Operators of hospitals, hotels and light workshops want a robot that fetches, carries and hands over goods where everything was built for people: doors, shelves, handles, trays and hand tools. They need a human-shaped service robot on wheels, with a head, two arms and two hands. It works indoors, on dry, hard floors joined by ramps, close to staff and visitors. No cable or sharp edge may stick out where a sleeve can catch.

The operator runs a fleet and pays for every repair, so a robot that stands still costs twice. Its own technicians must be able to change a failed joint, hand or battery on site with hand tools. Some operators will swap a hand for a tool of their own. This is a premium product: price matters less than payload, safety and time in service. About 150 robots are needed a year.

When the emergency stop is pressed, the drives must lose power, and neither the body nor the arms may sink onto a person.

| Need | Target or limit |
|---|---|
| Width, arms hanging | at most 850 mm, for doors of 900 mm |
| Length on the floor | at most 850 mm |
| Height | at most 1950 mm |
| Mass | at most 180 kg, for goods lifts |
| Load lifted and set down | 15 kg in two hands, 7.5 kg in one |
| Working height | from the floor to 1800 mm |
| Travel speed | at least 1.8 m/s |
| Ramps | up to 5° |
| Running time | 4 h at 350 W on average, 48 V system |
| Emergency stop | no joint sinks under load |
| Tool interface at the wrist | ISO 9409-1-40-4-M6 |
| Repair | joint, hand or battery changed on site with hand tools |

# The design

## What the floor and the shelf ask for

The hardest lift is 15 kg off the floor, ahead of the robot's own base. I set the arm at 680 mm from shoulder to tool flange, with the palm 90 mm further: 770 mm of reach. The shoulder stands at 1392 mm. A shelf at 1800 mm is then reached 653 mm out, which is 272 mm past the front bumper.

Mass estimates, still to be weighed: 95 kg in the base, 9 kg for each arm with its hand, 162 kg in all.

## Getting the shoulders down

| Choice | Alternative | Why it loses |
|---|---|---|
| Folding leg with ankle, knee and hip | Lifting column | To reach the floor past a bumper 381 mm ahead, the shoulder must come down to √(770² − 381²) = 669 mm. The torso's hem hangs 403 mm lower, at 266 mm, below the deck at 300 mm |
| Drive wheels on sprung arms | Fixed drive wheels between castors | At the foot of a 5° ramp the floor drops 272 × sin 5° / 2 = 12 mm below the line of the castors, and the wheels hang free |
| Five-finger hand | Two-jaw gripper | It can't work triggers and knobs; the standard flange still takes one |
| Hollow drives | Solid-shaft gearmotors | Cables would have to loop round joints that turn up to 340° |

Shin and thigh are 265 mm each. Folded, the hip comes down from 922 to 538 mm, almost onto the ankle barrel. With the torso leaning 70°, the shoulder is at 538 + 470 × cos 70° = 699 mm and 442 mm ahead, so the hands reach the floor in front of the base. Hip and barrel could crush a hand, as could thigh and shin, so pressure-sensing pads in both gaps must stop the fold; the spare reach of 770 − 699 = 71 mm leaves them room.

## Keeping the wheels on the ground

Two 200 mm hub motors stand on a 500 mm track, between four castors on 330 × 544 mm. Each wheel arm swings 5.5° either way, which is 135 × sin 5.5° = 12.9 mm at the wheel.

The spring is long and soft: 79 000 × 2.2⁴ / (8 × 13.8³ × 26) = 3.4 N/mm. Fitted 40 mm short, it gives 135 N. Its lever is 265 mm against the wheel's 135 mm, so it presses the wheel down with 265 N; the wheel's own 5 kg brings that to about 315 N. At the foot of a ramp, with the wheel 12 mm down, the spring is 12 × 265 / 135 = 24 mm longer and only about 160 N is left, so stopping there has to be worked out apart from the sums below.

A loaded robot on a 5° ramp needs 177 × 9.81 × sin 5° = 151 N, or 7.6 N m a wheel against 12 N m rated. That takes a friction of 0.24. The price is braking: at a friction of 0.5 the robot needs about 1 m to stop from 2 m/s. Loaded and down a 5° ramp it is 177 × 2² / (2 × (315 − 151)) = 2.2 m, and at a friction of 0.4 already 177 × 2² / (2 × (252 − 151)) = 3.5 m. So I hold it to half speed down ramps, which quarters both, and the lidars must become safety scanners that trip the relays in time, with a field that shrinks as the robot slows; they need larger niches. Whether the wheels' parking brakes can make such a stop, at 315 × 0.1 / 2 = 16 N m each, is still to be tested.

## One drive in five sizes

All twenty joints of leg, waist, arms and neck use one design: frameless motor, strain wave reducer with a crossed roller bearing, two encoders, driver board and a cable tube through the middle. The operator learns one repair.

| Joint and pose, full load | Needed, N m | Rated / peak, N m |
|---|---|---|
| Knee, lifting from the floor: 70 kg × 9.81 × 0.63 m | 430 | 382 / 841 |
| Hip, same pose (estimate) | 260 | 216 / 468 |
| Waist, torso leaning 70° and turned 90°, arms stretched: load 106, arms about 60 | 166 | 67 / 167 |
| Shoulder, arm level: load 57, arm and hand about 33 | 90 | 67 / 167 |
| Elbow, forearm level: load 34, forearm and hand about 10 | 44 | 37 / 82 |
| Wrist pitch, hand level: 7.5 × 9.81 × 0.236 m, load only | 17 | 7.8 / 28 |

Each of these joints lifts the load within its peak torque, but the waist has nothing to spare, and at a steeper lean it falls short. As the arms' share is a guess, its worst pose isn't shown to work and must be barred by the cap below. None of them may hold such a pose for long, and how long motor and reducer bear it has to be worked out; the software must bring the load in close. Sizing for continuous holding would make the arms thicker and heavier.

The largest drive is 123 mm long, which sets the shin's width of 130 mm. On the far side of ankle, knee and hip a 60 × 78 × 10 ball bearing carries the other plate, so the reducer's bearing doesn't take the tilt alone. The waist has no room for a second bearing. Its reducer therefore has a roller bearing of 96 mm pitch circle. The tilting moment in use is estimated at 320 N m, still to be tested, and the unit is bought for at least 370 N m. With the torso level and both loaded arms stretched ahead, the moment would reach about 375 N m and the robot would be close to tipping, so the software must bar that pose. A safety-rated controller must enforce this and the half speed down ramps, guard the balance in every pose and cap the waist at 166 × sin 45° = 117 N m, a turn of 45°, which its brake holds.

The thigh plates are 14 mm thick and 122 mm wide at their narrowest. If one took all 430 N m, the stress beside its pocket would be 430 000 / 32 600 = 13 MPa. Stiffness and screw depth set these plates, not strength.

## Hands that hang a load on hooks

Each finger but the thumb has a self-locking linear actuator of 120 N, 200 N at peak, which pulls a pin at least 4.5 mm off the knuckle's axis. A crossed link bends the fingertip. A 7.5 kg load on a handle puts 18.4 N on each of four fingers. At 22 mm from the knuckle that takes 18.4 × 22 / 4.5 = 90 N from the actuator. The same load on the fingertips would be too much, so heavy goods need a handle or two palms.

## Making 150 a year

| Pieces | Material | Process | What it asks of the shape |
|---|---|---|---|
| Chassis floor, walls, top | S235, 12 and 15 mm | laser-cut, drilled, welded; top screwed | flat plates, tabs in slots |
| Arm links, leg drive plates | 7075-T6 | milled | cutter radii in pockets and roots |
| Idler plates, torso frame, fan shelf | 6061-T6 | milled | plates with flat faces |
| Drive housings, end shields | 6061-T6 | turned | bearing and motor seats on one axis |
| Rotor shafts | 42CrMo4 | turned, ground | stepped seats |
| Base shell, deck, chest, back, thigh covers | ABS, 2.5 to 3 mm | thermoformed, routed | draft, even wall, bonded ribs or posts |
| Small covers and arm shells | mostly PA12 | printed | thin walls with screw bosses |
| Finger pads | NBR | moulded | plain block |

Injection moulds for the large shells wouldn't pay back at this volume. Motors, reducers, bearings, brakes, hub wheels, castors, battery, sensors and computers are bought.

## Power, stop and cables

The 48 V, 42 Ah battery lies between the chassis walls, low down. It has 16 × 7 = 112 cells of 6 Ah, each 33 mm across and 71 mm long with its gap. Two layers of 6 × 10 places take 198 × 330 × 142 mm of the case's 234 × 340 × 160 mm, and the battery's electronics stand beside them. The cells weigh 112 × 0.145 = 16 kg, the whole pack about 21 kg. Two relays in series feed all drives, and each contact of the stop button holds one of them. When either opens, the spring-applied brakes close. They hold 4 × 160 = 640 N m at the leg joints, 1.3 × 120 = 156 at shoulder and waist, and 130 at the elbow. The waist's worst pose exceeds that, so there it can slip. Wrists, forearm twist and neck have no brakes; leaving them out keeps those drives at 56 mm diameter and 68 mm length. They must get them all the same, of 28 / 100 = 0.28 N m, and grow longer, so wrist and neck must widen round them; the thumb's swing needs a self-locking gear.

One trunk of 14 wires runs through ankle, knee, hip and waist to a board in the torso. Six wires go on to each elbow and four beyond it, through the drives' bores and along the links.

## Building it and opening it again

Drives are built on the bench. Then come the chassis, the shin between its pedestal cheeks, the base shell and deck, the thigh and hip, the torso, the head, and last the arms, each hung from its shoulder yoke in one piece. The knitted sleeves peel off, and the arm shells come off with screws.

For service, deck and base shell slide up the shin and lay the battery, boards and wheels bare. They can't pass the torso, so a cracked shell means parting the leg at the knee. The battery lies under the leg's plate and has to slide out at the front, after its clamp, the lidar and the camera.

## Check against the brief

| Target | Verdict |
|---|---|
| Width 850 mm | met: about 730 mm over the hanging hands, 663 mm over the base |
| Length 850 mm | met: 762 mm over the bumpers |
| Height 1950 mm | met: 1760 mm |
| Mass 180 kg | to be tested: estimated at 162 kg |
| 15 kg and 7.5 kg | to be tested: within peak torque, the waist only with its turn capped at 45°; above rated torque in the worst poses, for a time not yet worked out |
| Floor to 1800 mm | met by reach |
| 1.8 m/s | met on level floors: 1150°/s on 200 mm wheels is 2.0 m/s; missed down ramps, at half that: the wheels need more load for grip, or the operators must be asked whether 1.0 m/s will do |
| 5° ramp | met on torque; grip to be tested |
| 4 h at 350 W | met: with a fifth in reserve for ageing, 48 × 42 × 0.8 / 350 = 4.6 h; 30 Ah would save about 5 kg, but reach 4.1 h only by using the whole battery |
| No joint sinks | missed at wrists, forearm twist, neck and thumb swing, and at the waist in its worst pose; met by brakes at leg, shoulder, upper arm and elbow |
| ISO 9409-1-40-4-M6 | met at the force sensor |
| No cable or edge that catches a sleeve | missed at the thumb, whose lead runs free for a few centimetres and must go under a knitted sleeve from thumb to palm; edges to be tested |
| Repair on site | to be tested; battery and base shell are the slow cases |
| Close to staff and visitors | not shown: the force of a moving arm on a person has to be worked out, and the safety controller must limit the arms' speed to suit |
| Time in service | not shown: the life of reducers, bearings and twisting wires has to be worked out from the daily work |
| Price | not costed |

## Not yet drawn

The model below still lacks these changes:

- holding up release: fold pads, scanners, safety controller, brakes, thumb gear and sleeve

design.py (build123d, millimetres) builds the pieces and their assembly, and ends with product, the parts list, where each made piece names the folder of its shop programs. Its other words: bodies: what moves as one, the first standing still; joins: how the copies of a body hold; joints: a tree, each at 0 in the pose drawn; stops: copies that meet at the end of a range; loops: pins that close a linkage; couples: gears, screws, belts and cables; rolls: how it runs on the floor; springs: their two ends; order: each copy with the way it comes from, and how far; show: about six seconds of the product at work; along: threaded on before the wire is fixed; slings: cloth or cord fast to two bodies; yearly: how many are made in a year; spec: the ratings, loads, sizes and flows of such a product; drives: what moves each axis; tools: tool points with their payload; harnesses: wires and cables with their ends, holds and runs, cut to length; tolerances: datums, sizes and fits that matter, by piece. Part 1 of 5:

FILE: design.py
"""Wheeled humanoid service robot: differential base, folding leg, waist, two seven-axis arms with five-finger hands, two-axis neck.

It faces -y and its left is +x. Drives, arm links and hands have frames of their own; all else is drawn where it stands.
"""
import math
from bisect import bisect
from collections import defaultdict
from dataclasses import dataclass
from functools import cache, partial
from itertools import accumulate

from build123d import *


def sin(a):
    return math.sin(math.radians(a))


def cos(a):
    return math.cos(math.radians(a))


def polar(r, a):
    return r * cos(a), r * sin(a)


def bolt_circle(d, count, centre=(0, 0), first=None):
    """Evenly spaced spots, which straddle the u axis unless a first angle is given."""
    first = 180 / count if first is None else first
    return [(centre[0] + d / 2 * cos(first + 360 * k / count), centre[1] + d / 2 * sin(first + 360 * k / count)) for k in range(count)]


def grid(us, vs):
    return [(u, v) for u in us for v in vs]


def pair(u):
    return u, -u


def corner_holes(size, at=(0, 0), edge=5):
    return [(at[0] + u, at[1] + v) for u, v in grid(pair(size[0] / 2 - edge), pair(size[1] / 2 - edge))]


# ---------------------------------------------------------------- axes
HEIGHT = 1760
WHEEL_D, TRACK = 200, 500
ANKLE_Z, SHIN, THIGH = 392, 265, 265
KNEE_Z, HIP_Z = ANKLE_Z + SHIN, ANKLE_Z + SHIN + THIGH
WAIST_Z = HIP_Z + 90
SHOULDER_X, SHOULDER_Z, SPLAY = 212, 1392, 9
ELBOW, ELBOW_OFFSET, WRIST_PITCH, WRIST_ROLL, HAND_FLANGE = 312, 20, 534, 598, 680  # down the arm from the shoulder
NECK_Z, NOD_Z = 1482, 1535

# ---------------------------------------------------------------- skin
# Rows: z, x from, x to, y from, y to, fullness in front, fullness behind (2 is an ellipse, 6 nearly square).
FORMED_WALL, BASE_WALL, PRINTED_WALL, KNIT, SEAM = 3, 2.65, 2, 0.8, 0.5
BASE_ROWS = [(38, -320, 320, -374, 374, 2.55, 2.55), (100, -309, 309, -356, 356, 2.6, 2.6), (180, -288, 288, -336, 336, 2.6, 2.6),
             (240, -266, 266, -320, 320, 2.6, 2.6), (286, -242, 242, -305, 305, 2.6, 2.6)]
POD_Z, POD_R, POD_BLEND, POD_X, POD_LEAN = 136, 128, 52, 317, 5  # the swelling round each wheel cover
TORSO_ROWS = [(989, -98, 98, -72, 70, 5, 4), (1012, -112, 112, -85, 88, 4.6, 4), (1050, -127, 127, -99, 106, 4.2, 4), (1150, -141, 141, -115, 122, 3.3, 4),
              (1250, -156, 156, -122, 130, 2.7, 3.8), (1320, -163, 163, -117, 128, 2.6, 3.6), (1375, -164, 164, -107, 119, 3.1, 3.4), (1410, -163, 163, -95, 108, 3.1, 3.2),
              (1438, -158, 158, -79, 95, 2.7, 3), (1456, -146, 146, -61, 85, 2.5, 2.6), (1471, -108, 108, -43, 77, 2.2, 2.3), (1489, -66, 66, -16, 66, 2, 2.1)]
HEAD_ROWS = [(1512, -30, 30, -88, -10, 2.4, 2), (1526, -46, 46, -98, 20, 2.5, 2), (1552, -61, 61, -103, 52, 2.5, 2.1), (1600, -73, 73, -106, 80, 2.4, 2.2), (1660, -78, 78, -104, 92, 2.3, 2.2),
             (1700, -73, 73, -93, 86, 2.3, 2.2), (1727, -60, 60, -74, 70, 2.2, 2.2), (1746, -42, 42, -50, 48, 2.1, 2.1), (1757, -20, 20, -23, 23, 2, 2), (HEIGHT, -6, 6, -7, 7, 2, 2)]
NECK_ROWS = [(1436, -68, 68, -75, 62, 2.1, 2.1), (1454, -68, 68, -72, 62, 2.1, 2.1), (1484, -66, 66, -64, 62, 2.1, 2.1), (1505, -57, 57, -63, 55, 2.2, 2.2),
             (1530, -53, 53, -68, 52, 2.2, 2.3), (1560, -58, 58, -72, 56, 2.3, 2.2), (1600, -68, 68, -72, 75, 2.3, 2.1), (1622, -71, 71, -72, 81, 2.3, 2.1)]
# The left sleeve, in the arm's frame; its last two figures are the fullness on the inner and the outer side.
SLEEVE_ROWS = [(-563, -45, 45, -36, 36, 3.6, 3.6), (-552, -52, 52, -41, 41, 3.4, 3.4), (-535, -53, 53, -43, 43, 3.2, 3.2), (-495, -48, 48, -44, 44, 2.6, 2.6), (-450, -44, 44, -44, 44, 2.1, 2.1),
               (-405, -46, 45, -47, 47, 2.2, 2.1), (-365, -53, 45, -52.5, 52.5, 3.5, 2.4), (-335, -61, 45, -54, 54, 4.8, 2.4), (-312, -65, 45, -54, 54, 5.4, 2.4), (-288, -61, 45, -54, 54, 4.8, 2.5),
               (-258, -50, 45, -52, 52, 3.2, 2.5), (-200, -48, 46, -50, 50, 2.3, 2.2), (-125, -48, 47, -52, 52, 2.3, 2.2), (-70, -47, 50, -62, 62, 3, 2.8), (-30, -48, 51, -66, 66, 4.5, 4),
               (0, -48, 50, -66, 66, 6, 5.5), (20, -44, 45, -65, 65, 6, 6), (35, -33, 34, -62, 62, 6, 6), (44, -19, 19, -57, 57, 5, 5), (48, -5, 5, -46, 46, 3, 3)]
HAND_ROWS = [(-127, -9, 18, -45, 45, 7, 7), (-110, -9, 19, -45, 45, 7, 6), (-76, -9, 21, -45, 45, 7, 5), (-58, -9, 22, -37, 37, 6, 4.5), (-49, -15, 22, -33, 33, 5, 4),
             (-39, -25, 23, -32, 32, 5, 4), (-22, -27, 27, -36, 36, 4, 4), (-0.5, -27, 27, -36, 36, 4, 4)]  # from the hand flange; fullness of palm and back

# ---------------------------------------------------------------- screws: ISO 4762, holes to ISO 273
PITCH = {2: 0.4, 2.5: 0.45, 3: 0.5, 4: 0.7, 5: 0.8, 6: 1, 8: 1.25, 10: 1.5, 12: 1.75}
HEAD = {2: 3.8, 2.5: 4.5, 3: 5.5, 4: 7, 5: 8.5, 6: 10, 8: 13, 10: 16}
KEY = {2: 1.5, 2.5: 2, 3: 2.5, 4: 3, 5: 4, 6: 5, 8: 6, 10: 8}
CLEAR = {2: 2.4, 2.5: 2.9, 3: 3.4, 4: 4.5, 5: 5.5, 6: 6.6, 8: 9, 10: 11}
SINK = {2: 4.3, 2.5: 5.1, 3: 6.1, 4: 7.6, 5: 9.2, 6: 10.8, 8: 14, 10: 17}
LENGTHS = (4, 5, 6, 8, 10, 12, 14, 16, 20, 25, 30, 35, 40, 45, 50, 60)

# ---------------------------------------------------------------- joint drives
# A drive's output face is z = 0, its motor lies toward +z, and its outer plug looks along +x.
PROUD, PILOT = 2, 1  # the output stands before the mounting plate, and enters the next link
PRESS, SHIELD_PRESS, BEARING_PRESS, SLIP, BOND = 0.04, 0.08, 0.01, 0.03, 0.05  # interferences, play and glue line on a diameter
BEARING_W, SEAL_W, SHIELD_T, ENCODER_ROOM, BOARD_T, CAP_T, LINER = 4, 3, 5, 5, 1.6, 2, 0.15
BOARD_SCREW_ANGLES = 90, 225, 315


@dataclass(frozen=True)
class Train:
    """What drives of neighbouring sizes share: shaft line, brake, encoders and driver."""
    name: str
    tube: float
    tube_bore: float
    shaft: float
    bearing: float
    bearing_name: str
    brake_d: float
    brake_h: float
    brake_nm: float
    board_d: float
    board_screws_d: float
    board_m: float
    plug_w: float
    plug_room: float
    pad_r: float
    track_r: float  # of the motor's code disc
    magnet_d: float  # the output's encoder ring
    bus: str

    nose = property(lambda t: t.shaft - 1 + (PRESS / 2 if t is SMALL else PRESS))  # ground, 0.2% over the bores of wave generator and brake disc at most
    seat = property(lambda t: t.bearing - BEARING_PRESS)
    brake_pads = property(lambda t: polar(t.brake_d / 2 - 4, 50))
    # The leads come up through these holes (place, diameter), and are soldered from above.
    motor_hole = property(lambda t: (polar(t.pad_r - 1, 241), 4.3 if t is LARGE else 3.2))
    brake_hole = property(lambda t: (polar(t.brake_d / 2 - 2, 70), 3.2))


SMALL = Train("S", 8, 7, 12, 18, "6701", 0, 0, 0, 43, 36, 2, 14, 9, 18, 11, 13, "VM GND CANH CANL")
MEDIUM = Train("M", 16, 14, 25, 32, "6705", 50, 10, 1.3, 60, 44, 2.5, 19, 9, 27, 14.5, 23, "VM VM GND GND CANH CANL")
LARGE = Train("L", 22, 20, 30, 37, "6706", 72, 12, 4, 88, 65, 3, 26, 11, 40, 18, 32, "VM VM VM AUX STOP1 CANH ETH+ GND GND GND ON STOP2 CANL ETH-")


@dataclass(frozen=True)
class Drive:
    size: int
    ratio: int
    rated: float
    peak: float
    train: Train
    od: float
    nose_d: float
    nose: float
    cup: float
    spline: float
    mount_d: float
    mount_m: float
    out_d: float
    out_screws_d: float
    out_m: float
    out_count: int
    stator_d: float
    stack: float
    winding: float
    gap_d: float
    rotor_bore: float
    motor_nm: float
    rear_d: float
    rear_bore: float
    reducer_grams: float
    motor_grams: float

    pitch_d = property(lambda d: 2.54 * d.size)
    seat_z = property(lambda d: PROUD + d.nose)
    housing_z = property(lambda d: d.seat_z + d.cup)
    stack_z = property(lambda d: d.housing_z + (7 if d.train is SMALL else 4) + d.winding)
    shield_z = property(lambda d: d.stack_z + d.stack + d.winding + 1)
    encoder_z = property(lambda d: d.shield_z + SHIELD_T + d.train.brake_h + 0.5)
    board_z = property(lambda d: d.shield_z + SHIELD_T + d.train.brake_h + ENCODER_ROOM)
    length = property(lambda d: d.board_z + d.train.plug_room)
    lead_r = property(lambda d: d.stator_d / 2 - 4)
    ring_r = property(lambda d: d.od / 2 + 1)
    mount_screws = property(lambda d: bolt_circle(d.mount_d, 8))
    tie_screws = property(lambda d: bolt_circle(d.mount_d, 4))
    out_screws = property(lambda d: bolt_circle(d.out_screws_d, d.out_count))
    rear_screws = property(lambda d: bolt_circle(d.od - 7, 8))
    cap_screws = property(lambda d: d.rear_screws[1::3])
    board_screws = property(lambda d: [polar(d.train.board_screws_d / 2, a) for a in BOARD_SCREW_ANGLES])


# Rated is no more than motor x ratio x 0.75, nor than the reducer bears on average. Wrists and neck have no brake.
#           size, ratio, N m      | outside, nose, cup, spline | mount | output     | frameless motor          | rear    | grams
D14 = Drive(14, 100, 7.8, 28, SMALL, 56, 40, 6, 16, 6, 49, 3, 32, 24, 3, 6, 40, 12, 2.5, 25.5, 17, 0.15, 56, 44, 210, 105)
D20 = Drive(20, 100, 37, 82, MEDIUM, 74, 56, 8, 21, 8, 66, 4, 46, 36, 4, 8, 60, 10, 5, 43, 33, 0.5, 74, 62, 480, 190)
D25 = Drive(25, 120, 67, 167, MEDIUM, 86, 66, 10, 26, 10, 77, 4, 55, 44, 5, 8, 70, 10, 5, 51, 40, 0.75, 86, 73, 820, 265)
D32 = Drive(32, 160, 216, 468, LARGE, 112, 88, 12, 32, 14, 101, 6, 74, 58, 8, 8, 85, 17, 6, 63, 51, 1.8, 98, 91, 1900, 550)
D40 = Drive(40, 160, 382, 841, LARGE, 140, 110, 13, 38, 17, 126, 8, 92, 72, 8, 8, 100, 20, 6, 75, 62, 3.2, 112, 103, 3500, 850)

# The waist carries the leaning torso on one bearing, so its reducer has a large one, which lies under the waist plate
WAIST_RING_D, WAIST_OUT_D, WAIST_PILOT_D, WAIST_PILOT, WAIST_RING_W, WAIST_FACE = 126, 96, 104, 4, 14, -24
WAIST_SEAT, WAIST_MOUNT_SCREWS, WAIST_OUT_SCREWS = WAIST_FACE + PROUD + WAIST_RING_W, bolt_circle(114, 8), bolt_circle(74, 8)  # M5

# ---------------------------------------------------------------- base
FLOOR_Z, FLOOR_T, WALL_X, WALL_T, WALL_Y, TOP_Z, TOP_T = 70, 12, 118, 12, 200, 262, 15
FLOOR_TOP, FOOT_Z, WALL_FACE = FLOOR_Z + FLOOR_T, TOP_Z + TOP_T, WALL_X + WALL_T
FLOOR_CORNERS = [(190, 108, 8), (288, 108, 8), (280, 170, 60), (220, 290, 60), (130, 338, 60)]
TAB_Y, TAB_W = 110, 50
CASTORS, CASTOR_HOLES, CASTOR_D, CASTOR_TRAIL = grid(pair(165), pair(272)), grid(pair(24), pair(24)), 50, 20
ARM_X, ARM_T, ARM_PIVOT, PIVOT_SEAT, SPRING_Y, ARM_TRAVEL = TRACK // 2 - 40, 20, (-135, 108), 9.97, 130, 5.5
# The long, soft springs keep the wheels gripping at the foot of a ramp, and leave enough weight on the castors to keep the base level.
TAIL_Z, SPRING_D, SPRING_WIRE, SPRING_COILS, SPRING_FITTED, SPRING_FREE, TOWER_HEAD = (112, 127), 16, 2.2, 26, 94, 134, 12.1
SPRING_Z, GUIDE_LENGTH = TAIL_Z[1] - 3, 80  # the floor of the spring's pocket in the arm
SPRING_TOP = SPRING_Z + SPRING_FITTED
HUB_SCREWS, CLEVIS_SCREWS, TOWER_SCREWS = bolt_circle(34, 4), grid(pair(16), (-148, -122)), [(0, 155), (0, 171)]
BATTERY = (234, 340, 160)
BRACKET_T, FOAM, FOAM_FITTED = 2, 3, 2
BATTERY_CLAMP, LIDAR_STAND = (80, 26, BATTERY[2] + FOAM_FITTED + BRACKET_T, 28), (56, 28, 68, 70)  # width, foot, height, top
CLAMP_SCREWS, STAND_SCREWS, LIDAR_SCREWS = grid(pair(25), (16,)), grid(pair(16), (17,)), grid(pair(20), pair(20))
LIDAR_Y, LIDAR_D, STAND_Y = 294, 52, 252
SLOT_Z, SLOT_X, NICHE_Y = (182, 222), 196, 256
BASE_CAMERA, LIGHT, CHARGE_PORT = (96, 22, 99), (200, 7, 278), (110, 56, 112)  # width, height, z
BUMPER_Z, BUMPER_FROM = (50, 66), 150
RIM_Z, DECK_Z, PAD_H, PAD_DRAFT = BASE_ROWS[-1][0], 297, 22, 35
PAD_CORNERS = [(80, -122, 22), (208, -122, 22), (226, 0, 300), (210, 120, 60), (172, 185, 30), (80, 185, 22)]
GRIP, GRIP_H = (-108, 108, -277, -226, 25), 7  # the raised bar at the deck's front
DECK_SCREWS, DECK_HOLE = grid(pair(120), pair(242)), (97, 85)
TOP_SCREWS, FOOT_SCREWS, SILL_SCREWS = grid(pair(WALL_X + WALL_T / 2), (-175, -95, 0, 95, 175)), grid((100,), (-62, -24, 24, 62)), grid(pair(40), (0,))
BLOCK_SCREWS = [(268, 148), (268, 168)]
POWER_BOARD, POWER_BOARD_AT, POWER_SCREWS = (160, 100), (5, 190), grid((-75, 22, 75), pair(45))
POWER_POSTS = [(POWER_BOARD_AT[0] + u, POWER_BOARD_AT[1] + v) for u, v in POWER_SCREWS]
BASE_COMPUTER, BASE_COMPUTER_AT, WHEEL_DRIVER, WHEEL_DRIVER_AT = (90, 90, 30), (-145, 190), (80, 90, 32), (155, 190)

# ---------------------------------------------------------------- leg
LEG_HALF, LEG_GAP, IDLER_T, THIGH_T, CHEEK_T, FOOT_T = 65, 1, 8, 14, 18, 14
FORK_X = LEG_HALF + LEG_GAP
BARREL_R, SHIN_HALF, HIP_R, CHEEK_R, CORE_GAP = 81, 50, 61, 78, 90
IDLER = (60, 78, 10)  # bearing 6812
IDLER_SEAT = IDLER[1] - 2 * BEARING_PRESS
CORE_SCREWS = grid(pair(38), (ANKLE_Z + 104, KNEE_Z - 104))
BARREL_SCREWS = grid(pair(40), (80,))
BRIDGE_Z = (785, 858)
BRIDGE_SCREWS, THIGH_POSTS = [(8, 798), (43, 798), (43, 845), (4, 845)], [(40, 752), (-40, 752), (-40, 822)]
THIGH_COVER_LEVELS = [(FORK_X + 1, 84.5, 65.5), (89, 83.3, 64.3), (105, 68, 54)]  # x, radius at the knee, radius at the hip
THIGH_WALL = 2.5
SADDLE_Z = (HIP_Z + 28, HIP_Z + 65)
SADDLE_GRIP = 5  # under the heads of the waist's output screws
SADDLE_SCREWS = [(y, HIP_Z + z) for u, z in ((52, 48), (35, 56)) for y in pair(u)]
CHEEK_COVER_SCREWS = grid(pair(50), (ANKLE_Z - 28,))

# ---------------------------------------------------------------- torso and head
HEM_Z = TORSO_ROWS[0][0]
CHEST_EDGE = [(86, HEM_Z), (88, 1080, 900), (97, 1200, 900), (109, 1328, 40), (148, 1375)]  # x, z
BACK_EDGE = [(80, HEM_Z), (113, 1050, 100), (131, 1150, 900), (146, 1250, 300), (148, 1375)]
FLANK_EDGE = [(83, HEM_Z), (83.5, 1160), (85.5, 1250), (90.5, 1300), (89.5, 1335), (82, 1376)]  # y, z
ARMHOLE_X, ARMHOLE_R, SHOULDER_SEAMS = 148, 65, (-12, 34)
COLLAR_FRONT, COLLAR_BACK = (100, 1524), (296, 1762)  # radius and centre height of the collar's edge
CHEST_CAMERA, GROOVE_Z, GROOVE_W, MICROPHONES = (88, 22, 1029), (1053, 1405), 3, grid((-52.5, -17.5, 17.5, 52.5), (1323,))
FRAME_Y, FRAME_T, SHOULDER_FACE = 46, 6, 132
WAIST_PLATE, SHELF = (61, WAIST_Z + 7), (91, 1289)  # half width, middle height
WAIST_FLANGE_T, SHELF_T, RIB_Y, FAN_X = 9, 8, 22, 58
NECK_SEAT_Z = NECK_Z - D14.length
FRAME_CORNERS = [(61, WAIST_Z + 2, 3), (61, 1150, 40), (91, 1250, 40), (91, 1312, 20), (130, 1350, 8), (130, 1426, 3)]
WAIST_SCREWS, SHOULDER_SCREWS = grid(pair(52), WAIST_PLATE[1:]), grid(pair(SHOULDER_FACE - 7), (SHOULDER_Z - 26, SHOULDER_Z + 26))  # M5
FRAME_SCREWS = WAIST_SCREWS + SHOULDER_SCREWS
WAIST_DOWELS, DOWEL_SEAT, DOWEL_SLIDES = grid(pair(36), WAIST_PLATE[1:]), 4.97, 5.03  # they carry the leaning torso in shear
DOWEL_POSITION = 0.05  # zone of each dowel hole; the diamond pin takes up the rest
FRAME_SMALL_SCREWS = grid(pair(70), SHELF[1:]) + grid(pair(20), (NECK_SEAT_Z - 4,))  # M4
TORSO_BOARD, TORSO_BOARD_Z = (130, 80), 1215
VISION, VISION_Z, CONTROLLER, CONTROLLER_Z = (110, 110, 72), 1207, (100, 60, 36), 1105
SPEAKER_AT, CAMERA_SCREWS, MICROPHONE_POSTS = (53, 1128), grid(pair(25), (5,)), grid(pair(35), (1323,))
PANEL, PANEL_Z, PANEL_Y = (132, 34), 1408, 104
PANEL_SCREWS, PANEL_PORTS = grid(pair(58), (PANEL_Z + 11,)), {"stop": (0, 16), "power": (-38, 16), "Ethernet": (28, 16), "USB": (49, 12)}  # x, hole
BACK_VENTS = grid((0,), (1350, 1358, 1366, 1374))
VISOR_EDGE, BAND_EDGE = [(-74, 1500), (-36, 1615, 200), (-36, 1690, 120), (-8, 1770)], [(-56, 1500), (-6, 1630, 80), (-14, 1725, 80), (-2, 1770)]  # y, z
JAW_LINE = [(-120, 1500), (120, 1642)]
FISHEYE, DISPLAY_D, DISPLAY_Z = (-20, 1649), 102, 1600
CARRIER_Z, CARRIER_T, CARRIER_X, CARRIER_Y = NECK_ROWS[-1][0], 6, 71, (-73, 80)
CARRIER_TOP = CARRIER_Z + CARRIER_T
CARRIER_HOLES = {"display": grid(pair(10), (-67,)), "stereo": grid(pair(28), (-58,)), "fisheye": grid(pair(50), (FISHEYE[0] - 5, FISHEYE[0] + 5))}
HUB, HUB_Y = (56, 40, 16), 32

# ---------------------------------------------------------------- arms
LINK_T, SHELL_SCREWS, SHOULDER_SHELL_SCREWS, GROOVE = 8, pair(4.5), pair(7.5), (5, 3.5)  # base of a link; a shell's screws; cable groove
ROOT_R = 8  # between the cheek and the shelf of an angle link


@dataclass(frozen=True)
class RingLink:
    """A channel that hangs from a drive's output at z = 0, and ends in the ring for the next drive, whose axis lies along y."""
    sits_on: Drive
    holds: Drive
    length: float
    offset: float
    face_y: float
    half: float
    crank: float
    toe: float  # how far past the ring's rim the slope of the ribs meets the seat
    toe_r: float  # the radius in which they run out there

    place = property(lambda k: Plane((k.offset, k.face_y, -k.length), x_dir=(0, 0, 1), z_dir=(0, 1, 0)).location)


@dataclass(frozen=True)
class AngleLink:
    """A cheek on a drive's output, whose axis is y, with a shelf under which the next drive hangs by its rear."""
    sits_on: Drive
    holds: Drive
    drop: float
    offset: float
    face_y: float
    thick: float
    foot: tuple

    place = property(lambda k: Plane((0, k.face_y, 0), x_dir=(0, 0, 1), z_dir=(0, 1, 0)).location)
    output_z = property(lambda k: -k.drop - k.holds.length)
    root = property(lambda k: (k.face_y + PILOT + ROOT_R, LINK_T - k.drop + ROOT_R))  # y and z of the root radius's centre


SHOULDER_YOKE = RingLink(D25, D25, SHOULDER_X - SHOULDER_FACE, 0, -44, 35, 6, 4, 18)
SHOULDER_LINK = AngleLink(D25, D20, 68, 0, -44, 11, (-22, 22))
UPPER_ARM = RingLink(D20, D20, ELBOW + SHOULDER_LINK.output_z, -ELBOW_OFFSET, -41, 29, 4, 0, 12)
ELBOW_LINK = AngleLink(D20, D14, 52, ELBOW_OFFSET, -41, 7, (-28, 8))
TWIST_Z, FOREARM_Z = SHOULDER_LINK.output_z, ELBOW_LINK.output_z - ELBOW
FOREARM = RingLink(D14, D14, WRIST_PITCH + FOREARM_Z, 0, -28, 21, 0, 0, 30)
NECK_LINK = RingLink(D14, D14, NOD_Z - NECK_Z, 0, -30, 21, 0, 0, 8)
ELBOW_SCOOP, CROOK_WALL, COWL_SCREW, SLEEVE_SEAMS = 20, 3.5, (-20, -25), (60, -120, -215, -405, -480, SLEEVE_ROWS[0][0])
WRIST_TOP = -WRIST_PITCH - D14.ring_r - 1
ROLL_FACE_Y, WRIST_T, WRIST_R, YOKE_R, YOKE_HALF, YOKE_Y, SENSOR_H = -34, 6, 31.5, 24, 21, (-40.5, 38), 34
WRIST_COVER_X, WRIST_COVER_SCREWS = 38, {-1: (-16, WRIST_TOP - 7), 1: (7, WRIST_TOP - 7)}  # front and rear half
SENSOR_Z = SENSOR_H - HAND_FLANGE
SENSOR_SCREWS, FLANGE_SCREWS = grid(pair(12), pair(12)), bolt_circle(40, 4, first=0)  # the hand's side is ISO 9409-1-40-4-M6

# ---------------------------------------------------------------- hands; the back of the hand is +x
HAND_WALL, PALM_X, PALM_T, FLANGE_T = 1.5, 10, 3, 6
KNUCKLE_X, KNUCKLE_Z, FINGER_PITCH, FINGER_W, PHALANX = 6, -138, 21.5, 17, 44
FINGERS = {"index": 58, "middle": 58, "ring": 58, "little": 48}  # length of the fingertip
PHALANX_PAD, TIP_PAD = (22, 16), (28, 10)
FINGER_Y = [FINGER_PITCH * (1.5 - k) for k in range(4)]
PIN, PIN_RUNS, DRIVE_PIN, ANCHOR_PIN, TIP_PIN, STROKE = 2, 2.03, (-4.5, -4.5), (4, -4), (-4, -4), 8.6
EAR_HALF, ACTUATOR_X, ACTUATOR_Z, ACTUATOR_SCREWS = 5.8, -6, (12, 62), (20, 54)
SWING_AT, THUMB_AT, THUMB_OUT, THUMB_LINK, THUMB_R, THUMB_HALF, THUMB_TIP = (-15, 17), (-24, 38, -64), 50, 52, 11, 13.5, 44
SWING_FLAT, SET_SCREW_Z = 1.5, -47.5
HAND_BOARD, HAND_BOARD_Z, HAND_BOARD_SCREWS, HAND_COVER_SCREWS = (48, 42), -39, grid(pair(19), (1,)), grid(pair(21.5), (-101,))

# ---------------------------------------------------------------- plugs on the boards and their nets
SERVO_BUS, SENSOR_BUS, COMPUTER_BUS, STOP_BUS = "+12V GND DATA", "+12V GND CANH CANL", "ON CANH ETH+ GND CANL ETH-", "CONTROL STOP1 CONTROL STOP2"
HAND_PLUGS = {"J1": (9, 13), "J2": (10, 0), "J3": (15, -17), "J4": (5, -17), "J5": (-5, -17), "J6": (-15, -17), "J7": (0, 0), "J8": (0, -8)}
TORSO_PLUGS = {"J1": (-8, -30), "J2": (22, -31), "J3": (40, 31), "J4": (-40, 31), "J5": (0, 31), "J6": (-42, -30), "J7": (46, -31),
               "J8": (-20, 31), "J9": (18, 31), "J10": (57, 18), "J11": (-57, 18)}
POWER_PLUGS = {"J1": (0, -40), "J2": (45, -40), "J3": (-5, 40), "J4": (68, 24), "J5": (-66, 22), "J6": (68, 8), "J7": (-52, 42)}


# ---------------------------------------------------------------- sockets of the bought units, in each unit's frame: plug, mouth, way out
MOUTHS = {"USB-C": (9, 3.2), "RJ45": (12, 7), "SMA": (6.5, 6.5), "JST PH 2": (6, 4.6), "JST PH 4": (10, 4.6), "JST XH 2": (7.5, 5.8), "JST GH 4": (6.4, 4.4),
          "Micro-Fit 2x3": (10, 7), "Micro-Fit 2x5": (16, 7), "XT30": (10.4, 5.4)}
SOCKETS = {
    "Vision computer": {"head": ("SMA", (0, 55, 46), "+y"), "panel Ethernet": ("RJ45", (6, 55, 24), "+y"), "panel USB": ("USB-C", (22, 55, 38), "+y"),
                        "microphones": ("USB-C", (-12, 55, 56), "+y"), "camera": ("USB-C", (55, -24, 50), "+x"), "supply": ("JST XH 2", (55, 0, 58), "+x"),
                        "left speaker": ("JST PH 2", (55, -40, 24), "+x"), "right speaker": ("JST PH 2", (-55, -40, 24), "-x"), "motion": ("RJ45", (20, -10, 0), "-z")},
    "Motion computer": {"bus": ("Micro-Fit 2x3", (-50, 0, 18), "-x"), "vision": ("RJ45", (50, 0, 18), "+x")},
    "Base computer": {"bus": ("Micro-Fit 2x3", (30, 22, 30), "+z"), "front lidar": ("JST PH 4", (-45, -25, 15), "-x"), "camera": ("USB-C", (-45, 0, 15), "-x"),
                      "rear lidar": ("JST PH 4", (45, 36, 12), "+x")},
    "Wheel driver": {"supply": ("XT30", (-26, 24, 32), "+z"), "bus": ("JST PH 4", (-26, 8, 32), "+z"), "left": ("Micro-Fit 2x5", (-18, -20, 32), "+z"), "right": ("Micro-Fit 2x5", (40, -20, 16), "+x")},
    "Camera hub": {"bus": ("JST PH 4", (28, -8, 8), "+x"), "video": ("SMA", (28, 6, 8), "+x"), **{k: ("JST GH 4", (9 * k - 13.5, -20, 9), "-y") for k in range(4)}},
    "Depth camera": {"data": ("USB-C", (30, -14, 12), "+z")}}

# ================================================================ helpers
UP, DOWN = (Align.CENTER, Align.CENTER, Align.MIN), (Align.CENTER, Align.CENTER, Align.MAX)
CUT, KEEP = Mode.SUBTRACT, Mode.INTERSECT
SIDES = (1, -1)
ABOUT = Rot(0, 0, 180)  # takes a left piece to the right, or a front piece to the rear
POD = Pos(POD_X, 0, POD_Z) * Rot(0, 90 - POD_LEAN, 0)


def blend(rows, count):
    """Rows at even steps along the outline, on curves that pass through the given ones without overshoot."""
    steps = [math.hypot(b[0] - a[0], max(abs(v - u) for u, v in zip(a[1:5], b[1:5]))) for a, b in zip(rows, rows[1:])]
    rates = [[(v - u) / h for u, v in zip(a, b)] for a, b, h in zip(rows, rows[1:], steps)]
    slopes = [rates[0], *([2 * p * q / (p + q) if p * q > 0 else 0 for p, q in zip(a, b)] for a, b in zip(rates, rates[1:])), rates[-1]]
    run, out = [0, *accumulate(steps)], []
    for i in range(count):
        s = run[-1] * i / (count - 1)
        k = min(bisect(run, s), len(steps)) - 1
        t, h = (s - run[k]) / steps[k], steps[k]
        out.append([(1 + 2 * t) * (1 - t) ** 2 * a + t * (1 - t) ** 2 * h * p + t * t * (3 - 2 * t) * b + t * t * (t - 1) * h * q
                    for a, b, p, q in zip(rows[k], rows[k + 1], slopes[k], slopes[k + 1])])
    return out


def girth(row, count, sideways=False):
    """Points at even steps round one row."""
    z, x0, x1, y0, y1, first, second = row
    fine = []
    for k in range(721):
        c, s = polar(1, 90 + k / 2)
        n = first if (c if sideways else s) < 0 else second
        r = (abs(c) ** n + abs(s) ** n) ** (-1 / n)
        fine.append(((x0 + x1) / 2 + (x1 - x0) / 2 * r * c, (y0 + y1) / 2 + (y1 - y0) / 2 * r * s))
    run, out = [0, *accumulate(math.dist(a, b) for a, b in zip(fine, fine[1:]))], []
    for k in range(count):
        s = run[-1] * (k + 0.5) / count
        i = bisect(run, s) - 1
        t = (s - run[i]) / (run[i + 1] - run[i])
        out.append(Vector(*(a + (b - a) * t for a, b in zip(fine[i], fine[i + 1])), z))
    return out


def lofted(net, inset=0.0, open_top=False):
    """The solid through a net of points, or the room that a wall of that thickness leaves in it, open below."""
    rings = []
    for i, ring in enumerate(net):
        below, above = net[max(i - 1, 0)], net[min(i + 1, len(net) - 1)]
        moved = [p - (ring[(k + 1) % len(ring)] - ring[k - 1]).cross(above[k] - below[k]).normalized() * inset for k, p in enumerate(ring)]
        if i in (0, len(net) - 1):
            z = ring[0].Z - (0 if i == 0 or open_top else inset)
            moved = [Vector(p.X, p.Y, z) for p in moved]
        rings.append(Wire([Edge.make_spline(moved, periodic=True, parameters=list(range(len(moved) + 1)))]))
    return Solid.make_loft(rings)


def carried_on(rows):
    """One more row at each end, for a forming tool."""
    first, last = ([v + (v - u) * 12 / abs(b[0] - a[0]) for u, v in zip(a, b)] for a, b in (rows[1::-1], rows[-2:]))
    return [first, *rows, last]


@cache
def base_skin(inset=0.0):
    def swollen(p):
        fade = min(max((math.hypot(p.Y, max(p.Z - POD_Z, 0)) - POD_R) / POD_BLEND, 0), 1)
        rim = min(max((RIM_Z - p.Z) / 24, 0), 1)
        rise = max(POD_X - (p.Z - POD_Z) * sin(POD_LEAN) - abs(p.X), 0) * (1 - fade) ** 3 * (1 + 3 * fade + 6 * fade ** 2) * rim ** 2 * (6 - 8 * rim + 3 * rim ** 2)
        return Vector(p.X + math.copysign(rise, p.X), p.Y, p.Z)
    return lofted([[swollen(p) for p in girth(row, 168)] for row in blend(carried_on(BASE_ROWS), 50)], inset, open_top=True)


@cache
def torso_skin(inset=0.0):
    return lofted([girth(row, 48) for row in blend(carried_on(TORSO_ROWS)[:-1], 31)], inset)


@cache
def head_skin(inset=0.0):
    return lofted([girth(row, 24) for row in blend(HEAD_ROWS, 22)], inset)


@cache
def neck_skin(inset=0.0):
    return lofted([girth(row, 20) for row in blend(NECK_ROWS, 14)], inset, open_top=True)


@cache
def arm_skin(inset=0.0):
    return lofted([girth(row, 36, sideways=True) for row in blend(SLEEVE_ROWS, 52)], inset)


@cache
def hand_skin(inset=0.0):
    return lofted([girth(row, 40, sideways=True) for row in blend(HAND_ROWS, 22)], inset, open_top=True)


@cache
def shell(skin, wall, inset=0.0):
    """A wall of even thickness under a skin, with a rim at each open end."""
    outer, inner = (skin(d).faces().sort_by(lambda f: f.bounding_box(optimal=False).center().Z) for d in (inset, inset + wall))
    ends = [k for k in (0, -1) if abs(outer[k].center().Z - inner[k].center().Z) < 0.01]
    rims = [Face(outer[k].outer_wire(), [inner[k].outer_wire()]) for k in ends]
    last = -1 if -1 in ends else None
    return Solid(Shell([*outer[1:last], *inner[1:last], *rims])).fix()


def outline(*corners):
    """A sketch through corners (u, v), or (u, v, radius) where they are rounded."""
    spots = [Vector(c[0], c[1]) for c in corners]
    turns = []
    for k, (p, corner) in enumerate(zip(spots, corners)):
        r = corner[2] if len(corner) > 2 else 0
        a, b = (spots[k - 1] - p).normalized(), (spots[(k + 1) % len(spots)] - p).normalized()
        half = a.get_angle(b) / 2
        turns.append([p + a * (r * cos(half) / sin(half)), p + (a + b).normalized() * (r / sin(half) - r), p + b * (r * cos(half) / sin(half))] if r else [p])
    return joined(turns)


def belt(*wheels):
    """A sketch drawn anticlockwise round circles (u, v, radius); a negative radius is a hollow, and none a corner."""
    wheels = [(*w, 0)[:3] for w in wheels]
    normals = [math.degrees(math.atan2(b[1] - a[1], b[0] - a[0]) - math.acos(round((a[2] - b[2]) / math.dist(a[:2], b[:2]), 12)))
               for a, b in zip(wheels, wheels[1:] + wheels[:1])]
    turns = []
    for k, (u, v, r) in enumerate(wheels):
        sweep = (normals[k] - normals[k - 1]) % 360 - (360 if r < 0 else 0)
        turns.append([Vector(u, v) + Vector(*polar(r, normals[k - 1] + sweep * t)) for t in ((0, 0.5, 1) if r else (0,))])
    return joined(turns)


def hollow(r, half, radius):
    """For belt: the hollow between a circle of radius r and a straight side at half its width; gives how far out and how far along its centre lies."""
    return half + radius, math.sqrt((r + radius) ** 2 - (half + radius) ** 2)


def joined(turns):
    with BuildSketch(mode=Mode.PRIVATE) as sketch:
        with BuildLine():
            for turn, following in zip(turns, turns[1:] + turns[:1]):
                if len(turn) == 3:
                    ThreePointArc(*turn)
                if (turn[-1] - following[0]).length > 1e-4:
                    Line(turn[-1], following[0])
        make_face()
    return sketch.sketch


def both_sides(*corners):
    """An outline from the corners of its +u half."""
    return outline(*corners, *((-c[0], *c[1:]) for c in corners[::-1] if c[0]))


def oblong(u0, u1, v0, v1, r=0):
    return outline((u0, v0, r), (u1, v0, r), (u1, v1, r), (u0, v1, r))


def discs(d, *spots):
    with BuildSketch(mode=Mode.PRIVATE) as sketch:
        with Locations(*(spots or [(0, 0)])):
            Circle(d / 2)
    return sketch.sketch


def slot(length, width, *spots):
    with BuildSketch(mode=Mode.PRIVATE) as sketch:
        with Locations(*spots):
            SlotOverall(max(length, width), min(length, width), rotation=90 * (width > length))
    return sketch.sketch


def oval(a, b, fullness):
    with BuildSketch(mode=Mode.PRIVATE) as sketch:
        with BuildLine():
            Spline(*girth((0, -a, a, -b, b, fullness, fullness), 40), periodic=True)
        make_face()
    return sketch.sketch


def on(axis, at, sketch):
    """The sketch square to an axis: its u and v are y and z on x, x and z on y, x and y on z."""
    return {"x": Plane.YZ.offset(at), "y": Plane.XZ.offset(-at), "z": Plane.XY.offset(at)}[axis] * sketch


def prism(axis, start, end, sketch, mode=Mode.ADD):
    """Extrudes the sketch along an axis from one coordinate to another."""
    return extrude(on(axis, min(start, end), sketch), abs(end - start), dir=[float(axis == a) for a in "xyz"], mode=mode)


def holes(axis, start, end, d, *spots):
    prism(axis, start, end, discs(d, *spots), CUT)


def tapered(axis, *levels, mode=Mode.ADD):
    """A ruled loft through (coordinate, sketch) pairs."""
    return loft([on(axis, at, sketch).face() for at, sketch in levels], ruled=True, mode=mode)


def turned(*corners, mode=Mode.ADD):
    """Revolves corners (diameter, z) about z; a third figure is a chamfer."""
    spots, profile = [Vector(c[0] / 2, c[1]) for c in corners], []
    for k, (p, corner) in enumerate(zip(spots, corners)):
        profile += [p + (q - p).normalized() * corner[2] for q in (spots[k - 1], spots[(k + 1) % len(spots)])] if len(corner) > 2 else [p]
    return revolve(on("y", 0, joined([[p] for p in profile])), Axis.Z, mode=mode)


def tapped(m, engaged):
    """Depth of a blind tapped hole in which a screw engages so far."""
    return math.ceil(engaged + 3 * PITCH[m] + 0.2)


def threads(m, axis, start, end, *spots):
    """The tapped holes of a bought unit, as product lists them."""
    return [{"male": False, "d": m, "pitch": PITCH[m], "from": spot3(axis, start, s), "to": spot3(axis, end, s)} for s in spots]


def spot3(axis, at, spot):
    u, v = spot
    return {"x": (at, u, v), "y": (u, at, v), "z": (u, v, at)}[axis]


def under(skin, axis, start, end, sketch):
    """The part of a prism that lies inside a skin: a boss, a rib or a bonding block."""
    with BuildPart(mode=Mode.PRIVATE) as block:
        prism(axis, start, end, sketch)
        add(skin, mode=KEEP)
    return block.part


def direction(name):
    return Vector(spot3(name[1], float(name[0] + "1"), (0, 0)))


def mouth(at, out):
    return Plane(at, x_dir=direction("+y" if "x" in out else "+x"), z_dir=direction(out)).location


def cut_sockets(unit):
    for plug, at, out in SOCKETS[unit].values():
        with Locations(mouth(at, out)):
            Box(*MOUTHS[plug], 6, align=DOWN, mode=CUT)


def mirrored(build, plane=Plane.YZ):
    with BuildPart() as other:
        add(build().mirror(plane))
    return other.part


# ================================================================ standard parts
def make_cap_screw(m, length):
    with BuildPart() as screw:
        turned((0, -length), (m, -length), (m, 0), (HEAD[m], 0), (HEAD[m], m), (0, m))
        prism("z", m / 2, m, outline(*bolt_circle(KEY[m] / cos(30), 6)), CUT)
    return screw.part


def make_sunk_screw(m, length):
    with BuildPart() as screw:
        turned((0, -length), (m, -length), (m, -0.62 * m), (2.24 * m, 0), (0, 0))
        prism("z", -0.4 * m, 0, outline(*bolt_circle((KEY[m] - 0.5) / cos(30), 6)), CUT)
    return screw.part


def make_set_screw(m, length):
    with BuildPart() as screw:
        turned((0, -length), (m, -length, 0.12 * m), (m, 0), (0, 0))
        prism("z", -m / 2, 0, outline(*bolt_circle(m / 2 / cos(30), 6)), CUT)
    return screw.part


def make_tapping_screw(length):
    with BuildPart() as screw:
        turned((0, -length), (0.6, -length), (2.9, 2.3 - length), (2.9, 0), (5.5, 0), (5.5, 2.4, 0.9), (0, 2.4))
    return screw.part


def make_ring(outer, bore, length):
    """Bearing rings, seals, magnet rings, tubes and, with no bore, pins; balls, lips, knurls and grooves are left out"""
    with BuildPart() as ring:
        turned((bore, 0), (outer, 0), (outer, length), (bore, length))
    return ring.part


def make_diamond_pin(d, length):
    """Its free end is relieved along x, so that it takes up the error in the distance to its fellow."""
    with BuildPart() as pin:
        prism("z", 0, length, discs(d))
        prism("z", length - 1.2 * d, length, oblong(-d, d, -d, d) - outline((0.35 * d, 0), (0, d), (-0.35 * d, 0), (0, -d)), CUT)
    return pin.part


def make_nut(m, flats, height):
    with BuildPart() as nut:
        prism("z", 0, height, outline(*bolt_circle(flats / cos(30), 6, first=0)))
        holes("z", 0, height, m)
    return nut.part


def make_standoff(m, flats, height):
    with BuildPart() as standoff:
        prism("z", 0, height, outline(*bolt_circle(flats / cos(30), 6)))
        prism("z", -2 * m, 0, discs(m))
        holes("z", max(height - 2.5 * m, 1), height, m)
    return standoff.part


def countersinks(m, face, *spots):
    """Seats for ISO 10642 heads in a face that looks up its plane's z."""
    with Locations(*(face * Pos(*s) for s in spots)):
        Cone(m / 2, 1.12 * m, 0.62 * m, align=DOWN, mode=CUT)


# ================================================================ joint drives
def make_output_bearing(d):
    """The reducer's case, which is the outer ring of its crossed roller bearing."""
    end = d.housing_z - d.spline
    with BuildPart() as case:
        turned((d.out_d + 0.6, PROUD), (d.nose_d - SLIP, PROUD, 0.5), (d.nose_d - SLIP, d.seat_z), (d.od, d.seat_z), (d.od, end),
               (d.pitch_d + 2, end), (d.pitch_d + 2, d.seat_z + 1.5), (d.out_d + 0.6, d.seat_z + 1.5))
        holes("z", d.seat_z, end, d.mount_m, *d.mount_screws)
        holes("z", d.seat_z, end, CLEAR[d.mount_m], *d.tie_screws)
        holes("z", d.seat_z, d.seat_z + d.mount_m + 1, SINK[d.mount_m], *d.tie_screws)
    return case.part


def make_output_flange(d):
    """The inner ring of the crossed roller bearing."""
    with BuildPart() as flange:
        turned((d.train.tube + BOND, 0), (d.out_d - SLIP, 0, 0.3), (d.out_d - SLIP, d.seat_z + 2), (d.train.tube + BOND, d.seat_z + 2))
        holes("z", 0, d.seat_z + 1, d.out_m, *d.out_screws)
    return flange.part


def make_waist_output_bearing(d):
    """The case of the waist's reducer, with the outer ring of its large bearing."""
    end, low, web = d.housing_z - d.spline, WAIST_FACE + PROUD, WAIST_SEAT + WAIST_PILOT
    with BuildPart() as case:
        turned((WAIST_OUT_D + 0.6, low), (WAIST_RING_D, low, 0.5), (WAIST_RING_D, WAIST_SEAT), (WAIST_PILOT_D - SLIP, WAIST_SEAT), (WAIST_PILOT_D - SLIP, web, 0.5), (d.od, web), (d.od, end),
               (d.pitch_d + 2, end), (d.pitch_d + 2, web), (d.out_d + 0.6, web), (d.out_d + 0.6, WAIST_SEAT - 0.5), (WAIST_OUT_D + 0.6, WAIST_SEAT - 0.5))
        holes("z", low, WAIST_SEAT, CLEAR[5], *WAIST_MOUNT_SCREWS)
        holes("z", low, low + 5, SINK[5], *WAIST_MOUNT_SCREWS)
        holes("z", low, end, CLEAR[d.mount_m], *d.tie_screws)
        holes("z", low, d.seat_z + d.mount_m + 1, SINK[d.mount_m], *d.tie_screws)
    return case.part


def make_waist_output_flange(d):
    """The inner ring of the large bearing; the tie screws go in through it."""
    top, bore = WAIST_SEAT - 1, d.train.tube + BOND
    with BuildPart() as flange:
        turned((d.out_d - 8, WAIST_FACE, 6), (WAIST_OUT_D - SLIP, WAIST_FACE, 0.3), (WAIST_OUT_D - SLIP, top), (d.out_d, top), (d.out_d, d.seat_z + 2),
               (bore, d.seat_z + 2), (bore, 0), (d.out_d - 8, 0))
        holes("z", WAIST_FACE, top - 2, d.out_m, *WAIST_OUT_SCREWS)
        holes("z", WAIST_FACE, top, SINK[d.mount_m], *d.tie_screws)
    return flange.part


def make_flexspline(d):
    low, high, boss = d.seat_z + 2, d.housing_z - 1.5, 0.6 * d.pitch_d
    with BuildPart() as cup:
        turned((d.train.tube + 1, low), (d.pitch_d - 0.4, low, 1), (d.pitch_d - 0.4, high), (d.pitch_d - 1.8, high), (d.pitch_d - 1.8, low + 0.7, 0.6),
               (boss, low + 0.7), (boss, low + 3), (d.train.tube + 1, low + 3))
    return cup.part


def make_circular_spline(d):
    z, recess = d.housing_z, round(d.pitch_d) + 4
    with BuildPart() as ring:
        turned((d.pitch_d, z - d.spline), (d.od, z - d.spline), (d.od, z), (recess, z), (recess, z - 1.2), (d.pitch_d, z - 1.2))
        holes("z", z - d.spline, z, CLEAR[d.mount_m], *d.tie_screws)
    return ring.part


def make_wave_generator(d):
    low, high, race = d.housing_z - d.spline, d.housing_z - 1.6, 0.82 * d.pitch_d
    with BuildPart() as plug:
        turned((d.train.shaft - 1, low), (d.pitch_d - 2.2, low), (d.pitch_d - 2.2, high), (race + 2, high), (race + 2, high - 1),
               (race - 2, high - 1), (race - 2, high), (d.train.shaft - 1, high))
    return plug.part


def make_stator(d):
    low, high = d.stack_z, d.stack_z + d.stack
    with BuildPart() as stator:
        turned((d.gap_d, low), (d.stator_d, low), (d.stator_d, high), (d.gap_d, high))
        turned((d.gap_d + 2, low - d.winding), (d.stator_d - 4, low - d.winding), (d.stator_d - 4, high + d.winding), (d.gap_d + 2, high + d.winding))  # potted windings
    return stator.part


def tie_length(d):
    return next(n for n in LENGTHS if n >= d.cup - 1 + 0.3 * d.mount_m)


def make_motor_housing(d):
    t, z, spigot = d.train, d.housing_z, round(d.pitch_d) + 4 - SLIP
    ties = tapped(d.mount_m, tie_length(d) - d.cup + d.mount_m + 1)
    waist = [(d.od, z + ties, 0.5), (d.rear_d, z + ties)] if d.rear_d < d.mount_d - d.mount_m else [(d.od, z + ties + 4, 0.5), (d.rear_d, z + ties + 4)]
    trough = [(d.stator_d - 2, z + 2 + BEARING_W)] if t is SMALL else [(d.stator_d - 2, z + 3), (t.bearing + 5, z + 3), (t.bearing + 5, z + 2 + BEARING_W)]  # room for the windings
    with BuildPart() as housing:
        turned((t.shaft + 4, z - 1), (spigot, z - 1, 0.3), (spigot, z), (d.od, z, 0.5), *waist[:2 * (d.rear_d < d.od)], (d.rear_d, d.length, 0.3),
               (d.rear_bore, d.length, 0.3), (d.rear_bore, d.shield_z), (d.stator_d + BOND, d.shield_z, 0.3), (d.stator_d + BOND, d.stack_z),
               (d.stator_d - 2, d.stack_z), *trough, (t.seat, z + 2 + BEARING_W, 0.3), (t.seat, z + 2), (t.shaft + 4, z + 2))
        holes("z", z, z + ties, d.mount_m, *d.tie_screws)
        if t is not LARGE:
            holes("z", d.length - tapped(3, 6), d.length, 3, *d.rear_screws)
        prism("z", d.board_z + 1, d.length, oblong(0, d.od, -t.plug_w / 2, t.plug_w / 2), CUT)  # way for the outer plug
    return housing.part


def make_rotor_shaft(d):
    t, low, high = d.train, d.housing_z - d.spline, d.encoder_z + 1.5
    rotor, nose = d.stack_z + d.stack + 1, t.nose
    with BuildPart() as shaft:
        turned((t.tube + 1, low), (nose, low, 0.3), (nose, d.housing_z - 1.6), (t.shaft, d.housing_z - 1.6, 0.2), (t.shaft, d.housing_z + 2 + BEARING_W),
               (t.shaft + 2, d.housing_z + 2 + BEARING_W), (t.shaft + 2, d.stack_z - 1), (d.rotor_bore - BOND, d.stack_z - 1, 0.3), (d.rotor_bore - BOND, rotor),
               (d.rotor_bore + 1.5, rotor), (d.rotor_bore + 1.5, rotor + 1.5), (t.shaft + 2, rotor + 1.5), (t.shaft + 2, d.shield_z - 0.2), (t.shaft, d.shield_z - 0.2),
               (t.shaft, d.shield_z + SHIELD_T + 0.3, 0.2), (nose, d.shield_z + SHIELD_T + 0.3), (nose, high, 0.3), (t.tube + 1, high))
    return shaft.part


def make_end_shield(d):
    """Carries the rear rotor bearing, the brake and the driver."""
    t, z, top = d.train, d.shield_z, d.shield_z + SHIELD_T
    with BuildPart() as shield:
        turned((t.seat, z, 0.3), (d.rear_bore + SHIELD_PRESS, z, 0.3), (d.rear_bore + SHIELD_PRESS, top, 0.3), (t.bearing - 2, top),
               (t.bearing - 2, z + BEARING_W), (t.seat, z + BEARING_W))
        holes("z", z, top, t.board_m, *d.board_screws)
        prism("z", z, top, oblong(-6, 6, 1.6 - d.rear_bore / 2, 2 - min(d.lead_r, t.pad_r), 2.2), CUT)  # way for the motor's leads
    return shield.part


def make_cable_tube(d):
    return make_ring(d.train.tube, d.train.tube_bore, d.encoder_z + 2.5)


def make_cable_liner(d):
    """Stands past both ends of the cable tube, and keeps the twisting wires off its edges."""
    return make_ring(d.train.tube_bore, d.train.tube_bore - 2 * LINER, d.encoder_z + 4)

def make_brake(t):
    """Coil, springs and armature, with three posts for the driver."""
    posts = [polar(t.board_screws_d / 2, a) for a in BOARD_SCREW_ANGLES]
    with BuildPart() as brake:
        turned((t.brake_d - 11, 0), (t.brake_d, 0), (t.brake_d, t.brake_h), (t.shaft + 1, t.brake_h), (t.shaft + 1, 4.6), (t.brake_d - 11, 4.6))
        prism("z", t.brake_h, t.brake_h + ENCODER_ROOM, discs(2 * t.board_m, *posts))
        holes("z", 0, t.brake_h + ENCODER_ROOM, CLEAR[t.board_m], *posts)
    return brake.part


def make_driver_board(t):
    with BuildPart() as board:
        turned((t.tube + 1, 0), (t.board_d, 0), (t.board_d, BOARD_T), (t.tube + 1, BOARD_T))
        holes("z", 0, BOARD_T, t.board_m + 0.2, *(polar(t.board_screws_d / 2, a) for a in BOARD_SCREW_ANGLES))
        for at, d in (t.motor_hole, t.brake_hole) if t.brake_d else ():
            holes("z", 0, BOARD_T, d, at)
        if t is LARGE:
            holes("z", 0, BOARD_T, 3, *grid((35.7, -32.3), pair(6.85)))  # pegs of the plugs
            holes("z", 0, BOARD_T, 1.45, *grid((-4.8, 0, 4.8), (-t.pad_r,)))
    return board.part


def make_drive_cap(d):
    with BuildPart() as cap:
        turned((0, 0), (d.rear_bore - 3.5, 0), (d.rear_bore - 3.5, -0.5), (d.rear_bore - 0.2, -0.5), (d.rear_bore - 0.2, 0), (d.od + 1.5, 0), (d.od + 1.5, CAP_T, 0.3), (0, CAP_T))
        holes("z", -1, CAP_T, d.train.tube_bore)
        holes("z", 0, CAP_T, CLEAR[3], *d.cap_screws)
        countersinks(3, Pos(0, 0, CAP_T), *d.cap_screws)
    return cap.part


def mount_seat(d, place):
    """Cuts the H7 pilot and the sunk screw holes by which a plate holds the drive that stands at this place."""
    with Locations(place):
        Cylinder(d.nose_d / 2, d.seat_z, align=UP, mode=CUT)
        with Locations(*d.mount_screws):
            Cylinder(CLEAR[d.mount_m] / 2, d.seat_z, align=UP, mode=CUT)
            Cylinder(SINK[d.mount_m] / 2, PROUD + d.mount_m, align=UP, mode=CUT)


def output_seat(d, place, thick, sunk=False):
    """Cuts the H7 recess, cable hole and screw holes by which a link sits on the output of the drive at this place."""
    with Locations(place):
        Cylinder(d.out_d / 2, PILOT, align=UP, mode=CUT)
    with Locations(place * Pos(0, 0, -thick)):
        Cylinder(d.train.tube / 2 + 1.5, thick, align=UP, mode=CUT)
        with Locations(*d.out_screws):
            Cylinder(CLEAR[d.out_m] / 2, thick, align=UP, mode=CUT)
            if sunk:
                Cylinder(SINK[d.out_m] / 2, d.out_m, align=UP, mode=CUT)


# ================================================================ base
def ear_holes(size, at=(0, 0)):
    return [(at[0] + u, at[1] + v) for u, v in grid(pair(size[0] / 2 - 8), pair(size[1] / 2 + 4.5))]


def make_boxed_unit(name, size):
    """A bought computer, hub or driver in a ribbed case with two mounting ears."""
    w, d, h = size
    with BuildPart() as unit:
        prism("z", 0, 2, oblong(-w / 2, w / 2, -d / 2 - 9, d / 2 + 9, 3))
        Box(w, d, h, align=UP)
        with Locations((0, 0, h)), GridLocations(8, 1, int(w / 8) - 1, 1):
            Box(4, d, 3, align=DOWN, mode=CUT)
        holes("z", 0, 2, CLEAR[3], *ear_holes(size))
        cut_sockets(name)
    return unit.part


def make_flat_board(size, screws, m=3):
    with BuildPart() as board:
        Box(*size, BOARD_T, align=UP)
        holes("z", 0, BOARD_T, m + 0.2, *screws)
    return board.part


def make_power_board():
    with BuildPart() as board:
        add(make_flat_board(POWER_BOARD, POWER_SCREWS))
        holes("z", 0, BOARD_T, 4.5, *((x + u, y) for x, y in (POWER_PLUGS["J1"], POWER_PLUGS["J2"]) for u in pair(3.6)))  # pins of the XT60 plugs
    return board.part


def both_ends(y, spots, sense=1):
    return [(u, s * (y + sense * v)) for u, v in spots for s in SIDES]


def make_chassis_floor():
    with BuildPart() as floor:
        prism("z", FLOOR_Z, FLOOR_TOP, both_sides(*((x, -y, r) for x, y, r in FLOOR_CORNERS[::-1]), *FLOOR_CORNERS))
        with Locations(*((x, y, FLOOR_Z) for x, y in grid(pair(WALL_X + WALL_T / 2), pair(TAB_Y)))):
            Box(WALL_T + 0.4, TAB_W + 0.4, FLOOR_T, align=UP, mode=CUT)
        holes("z", FLOOR_Z, FLOOR_TOP, 6, *((x + u, y + v) for x, y in CASTORS for u, v in CASTOR_HOLES))
        holes("z", FLOOR_Z, FLOOR_TOP, 5, *both_ends(BATTERY[1] / 2, CLAMP_SCREWS), *both_ends(STAND_Y, STAND_SCREWS, -1))
        holes("z", FLOOR_Z, FLOOR_TOP, CLEAR[6], *((x + u, v) for x in pair(ARM_X) for u, v in CLEVIS_SCREWS + TOWER_SCREWS))
        holes("z", FLOOR_Z, FLOOR_TOP, CLEAR[3], *grid(pair(25), pair(326)), *((a * x, b * y) for x, y in BLOCK_SCREWS for a, b in grid(SIDES, SIDES)))
    return floor.part


def make_chassis_wall():
    with BuildPart() as wall:
        prism("x", 0, WALL_T, oblong(-WALL_Y, WALL_Y, FLOOR_TOP, TOP_Z))
        for y in pair(TAB_Y):
            prism("x", 0, WALL_T, oblong(y - TAB_W / 2, y + TAB_W / 2, FLOOR_Z + 2, FLOOR_TOP))
        prism("x", 0, WALL_T, oblong(-25, 35, 96, 132, 12), CUT)
        holes("x", 0, WALL_T, 3, *POWER_POSTS, *ear_holes(BASE_COMPUTER, BASE_COMPUTER_AT), *ear_holes(WHEEL_DRIVER, WHEEL_DRIVER_AT))
        holes("z", TOP_Z - tapped(8, 10), TOP_Z, 8, *((WALL_T / 2, y) for x, y in TOP_SCREWS if x > 0))
    return wall.part


def make_chassis_top():
    with BuildPart() as top:
        prism("z", TOP_Z, FOOT_Z, oblong(-138, 138, -250, 250, 10))
        for y in pair(170):
            prism("z", TOP_Z, FOOT_Z, oblong(-85, 85, y - 50, y + 50, 20), CUT)
        holes("z", TOP_Z, FOOT_Z, CLEAR[8], *TOP_SCREWS)
        holes("z", TOP_Z, FOOT_Z, 10, *((s * x, y) for x, y in FOOT_SCREWS for s in SIDES))
        holes("z", FOOT_Z - tapped(3, 7), FOOT_Z, 3, *DECK_SCREWS, *SILL_SCREWS)
    return top.part


def make_z_bracket(size, foot_screws, top_screws=()):
    """Bent sheet: the foot runs to +y from the riser, which stands on y = 0 to 2, and the top to -y."""
    (width, foot, height, top), t = size, BRACKET_T
    with BuildPart() as bracket:
        prism("x", -width / 2, width / 2, outline((foot, 0), (foot, t), (t, t, t), (t, height, 2 * t), (-top, height), (-top, height - t), (0, height - t, t), (0, 0, 2 * t)))
        holes("z", 0, t, CLEAR[5], *foot_screws)
        if top_screws:
            holes("z", height - t, height, CLEAR[3], *top_screws)
    return bracket.part


def make_battery_clamp():
    return make_z_bracket(BATTERY_CLAMP, CLAMP_SCREWS)


def make_battery_pad():
    width, _, height, top = BATTERY_CLAMP
    with BuildPart() as pad:
        prism("z", height - BRACKET_T - FOAM, height - BRACKET_T, oblong(-width / 2, width / 2, -top, 20 - top))
    return pad.part


def make_lidar_stand():
    return make_z_bracket(LIDAR_STAND, STAND_SCREWS, [(u, STAND_Y - LIDAR_Y + v) for u, v in LIDAR_SCREWS])


def make_battery():
    with BuildPart() as pack:
        Box(*BATTERY, align=UP)
        fillet(pack.edges().filter_by(Axis.X), 5)
    return pack.part


def make_castor_plate():
    with BuildPart() as plate:
        prism("z", FLOOR_Z - 2.5, FLOOR_Z, oblong(-30, 30, -30, 30, 6))
        prism("z", FLOOR_Z - 8, FLOOR_Z, discs(40))
        holes("z", FLOOR_Z - 3, FLOOR_Z, 6.4, *CASTOR_HOLES)
    return plate.part


def make_castor_fork():
    with BuildPart() as fork:
        prism("x", -15, 15, belt((CASTOR_TRAIL, CASTOR_D / 2, 8), (18, 58), (-18, 58)))
        Box(25, 100, 55, align=UP, mode=CUT)
        prism("z", 57, FLOOR_Z - 8.2, discs(40))
        prism("x", -17, 17, discs(8, (CASTOR_TRAIL, CASTOR_D / 2)))
    return fork.part
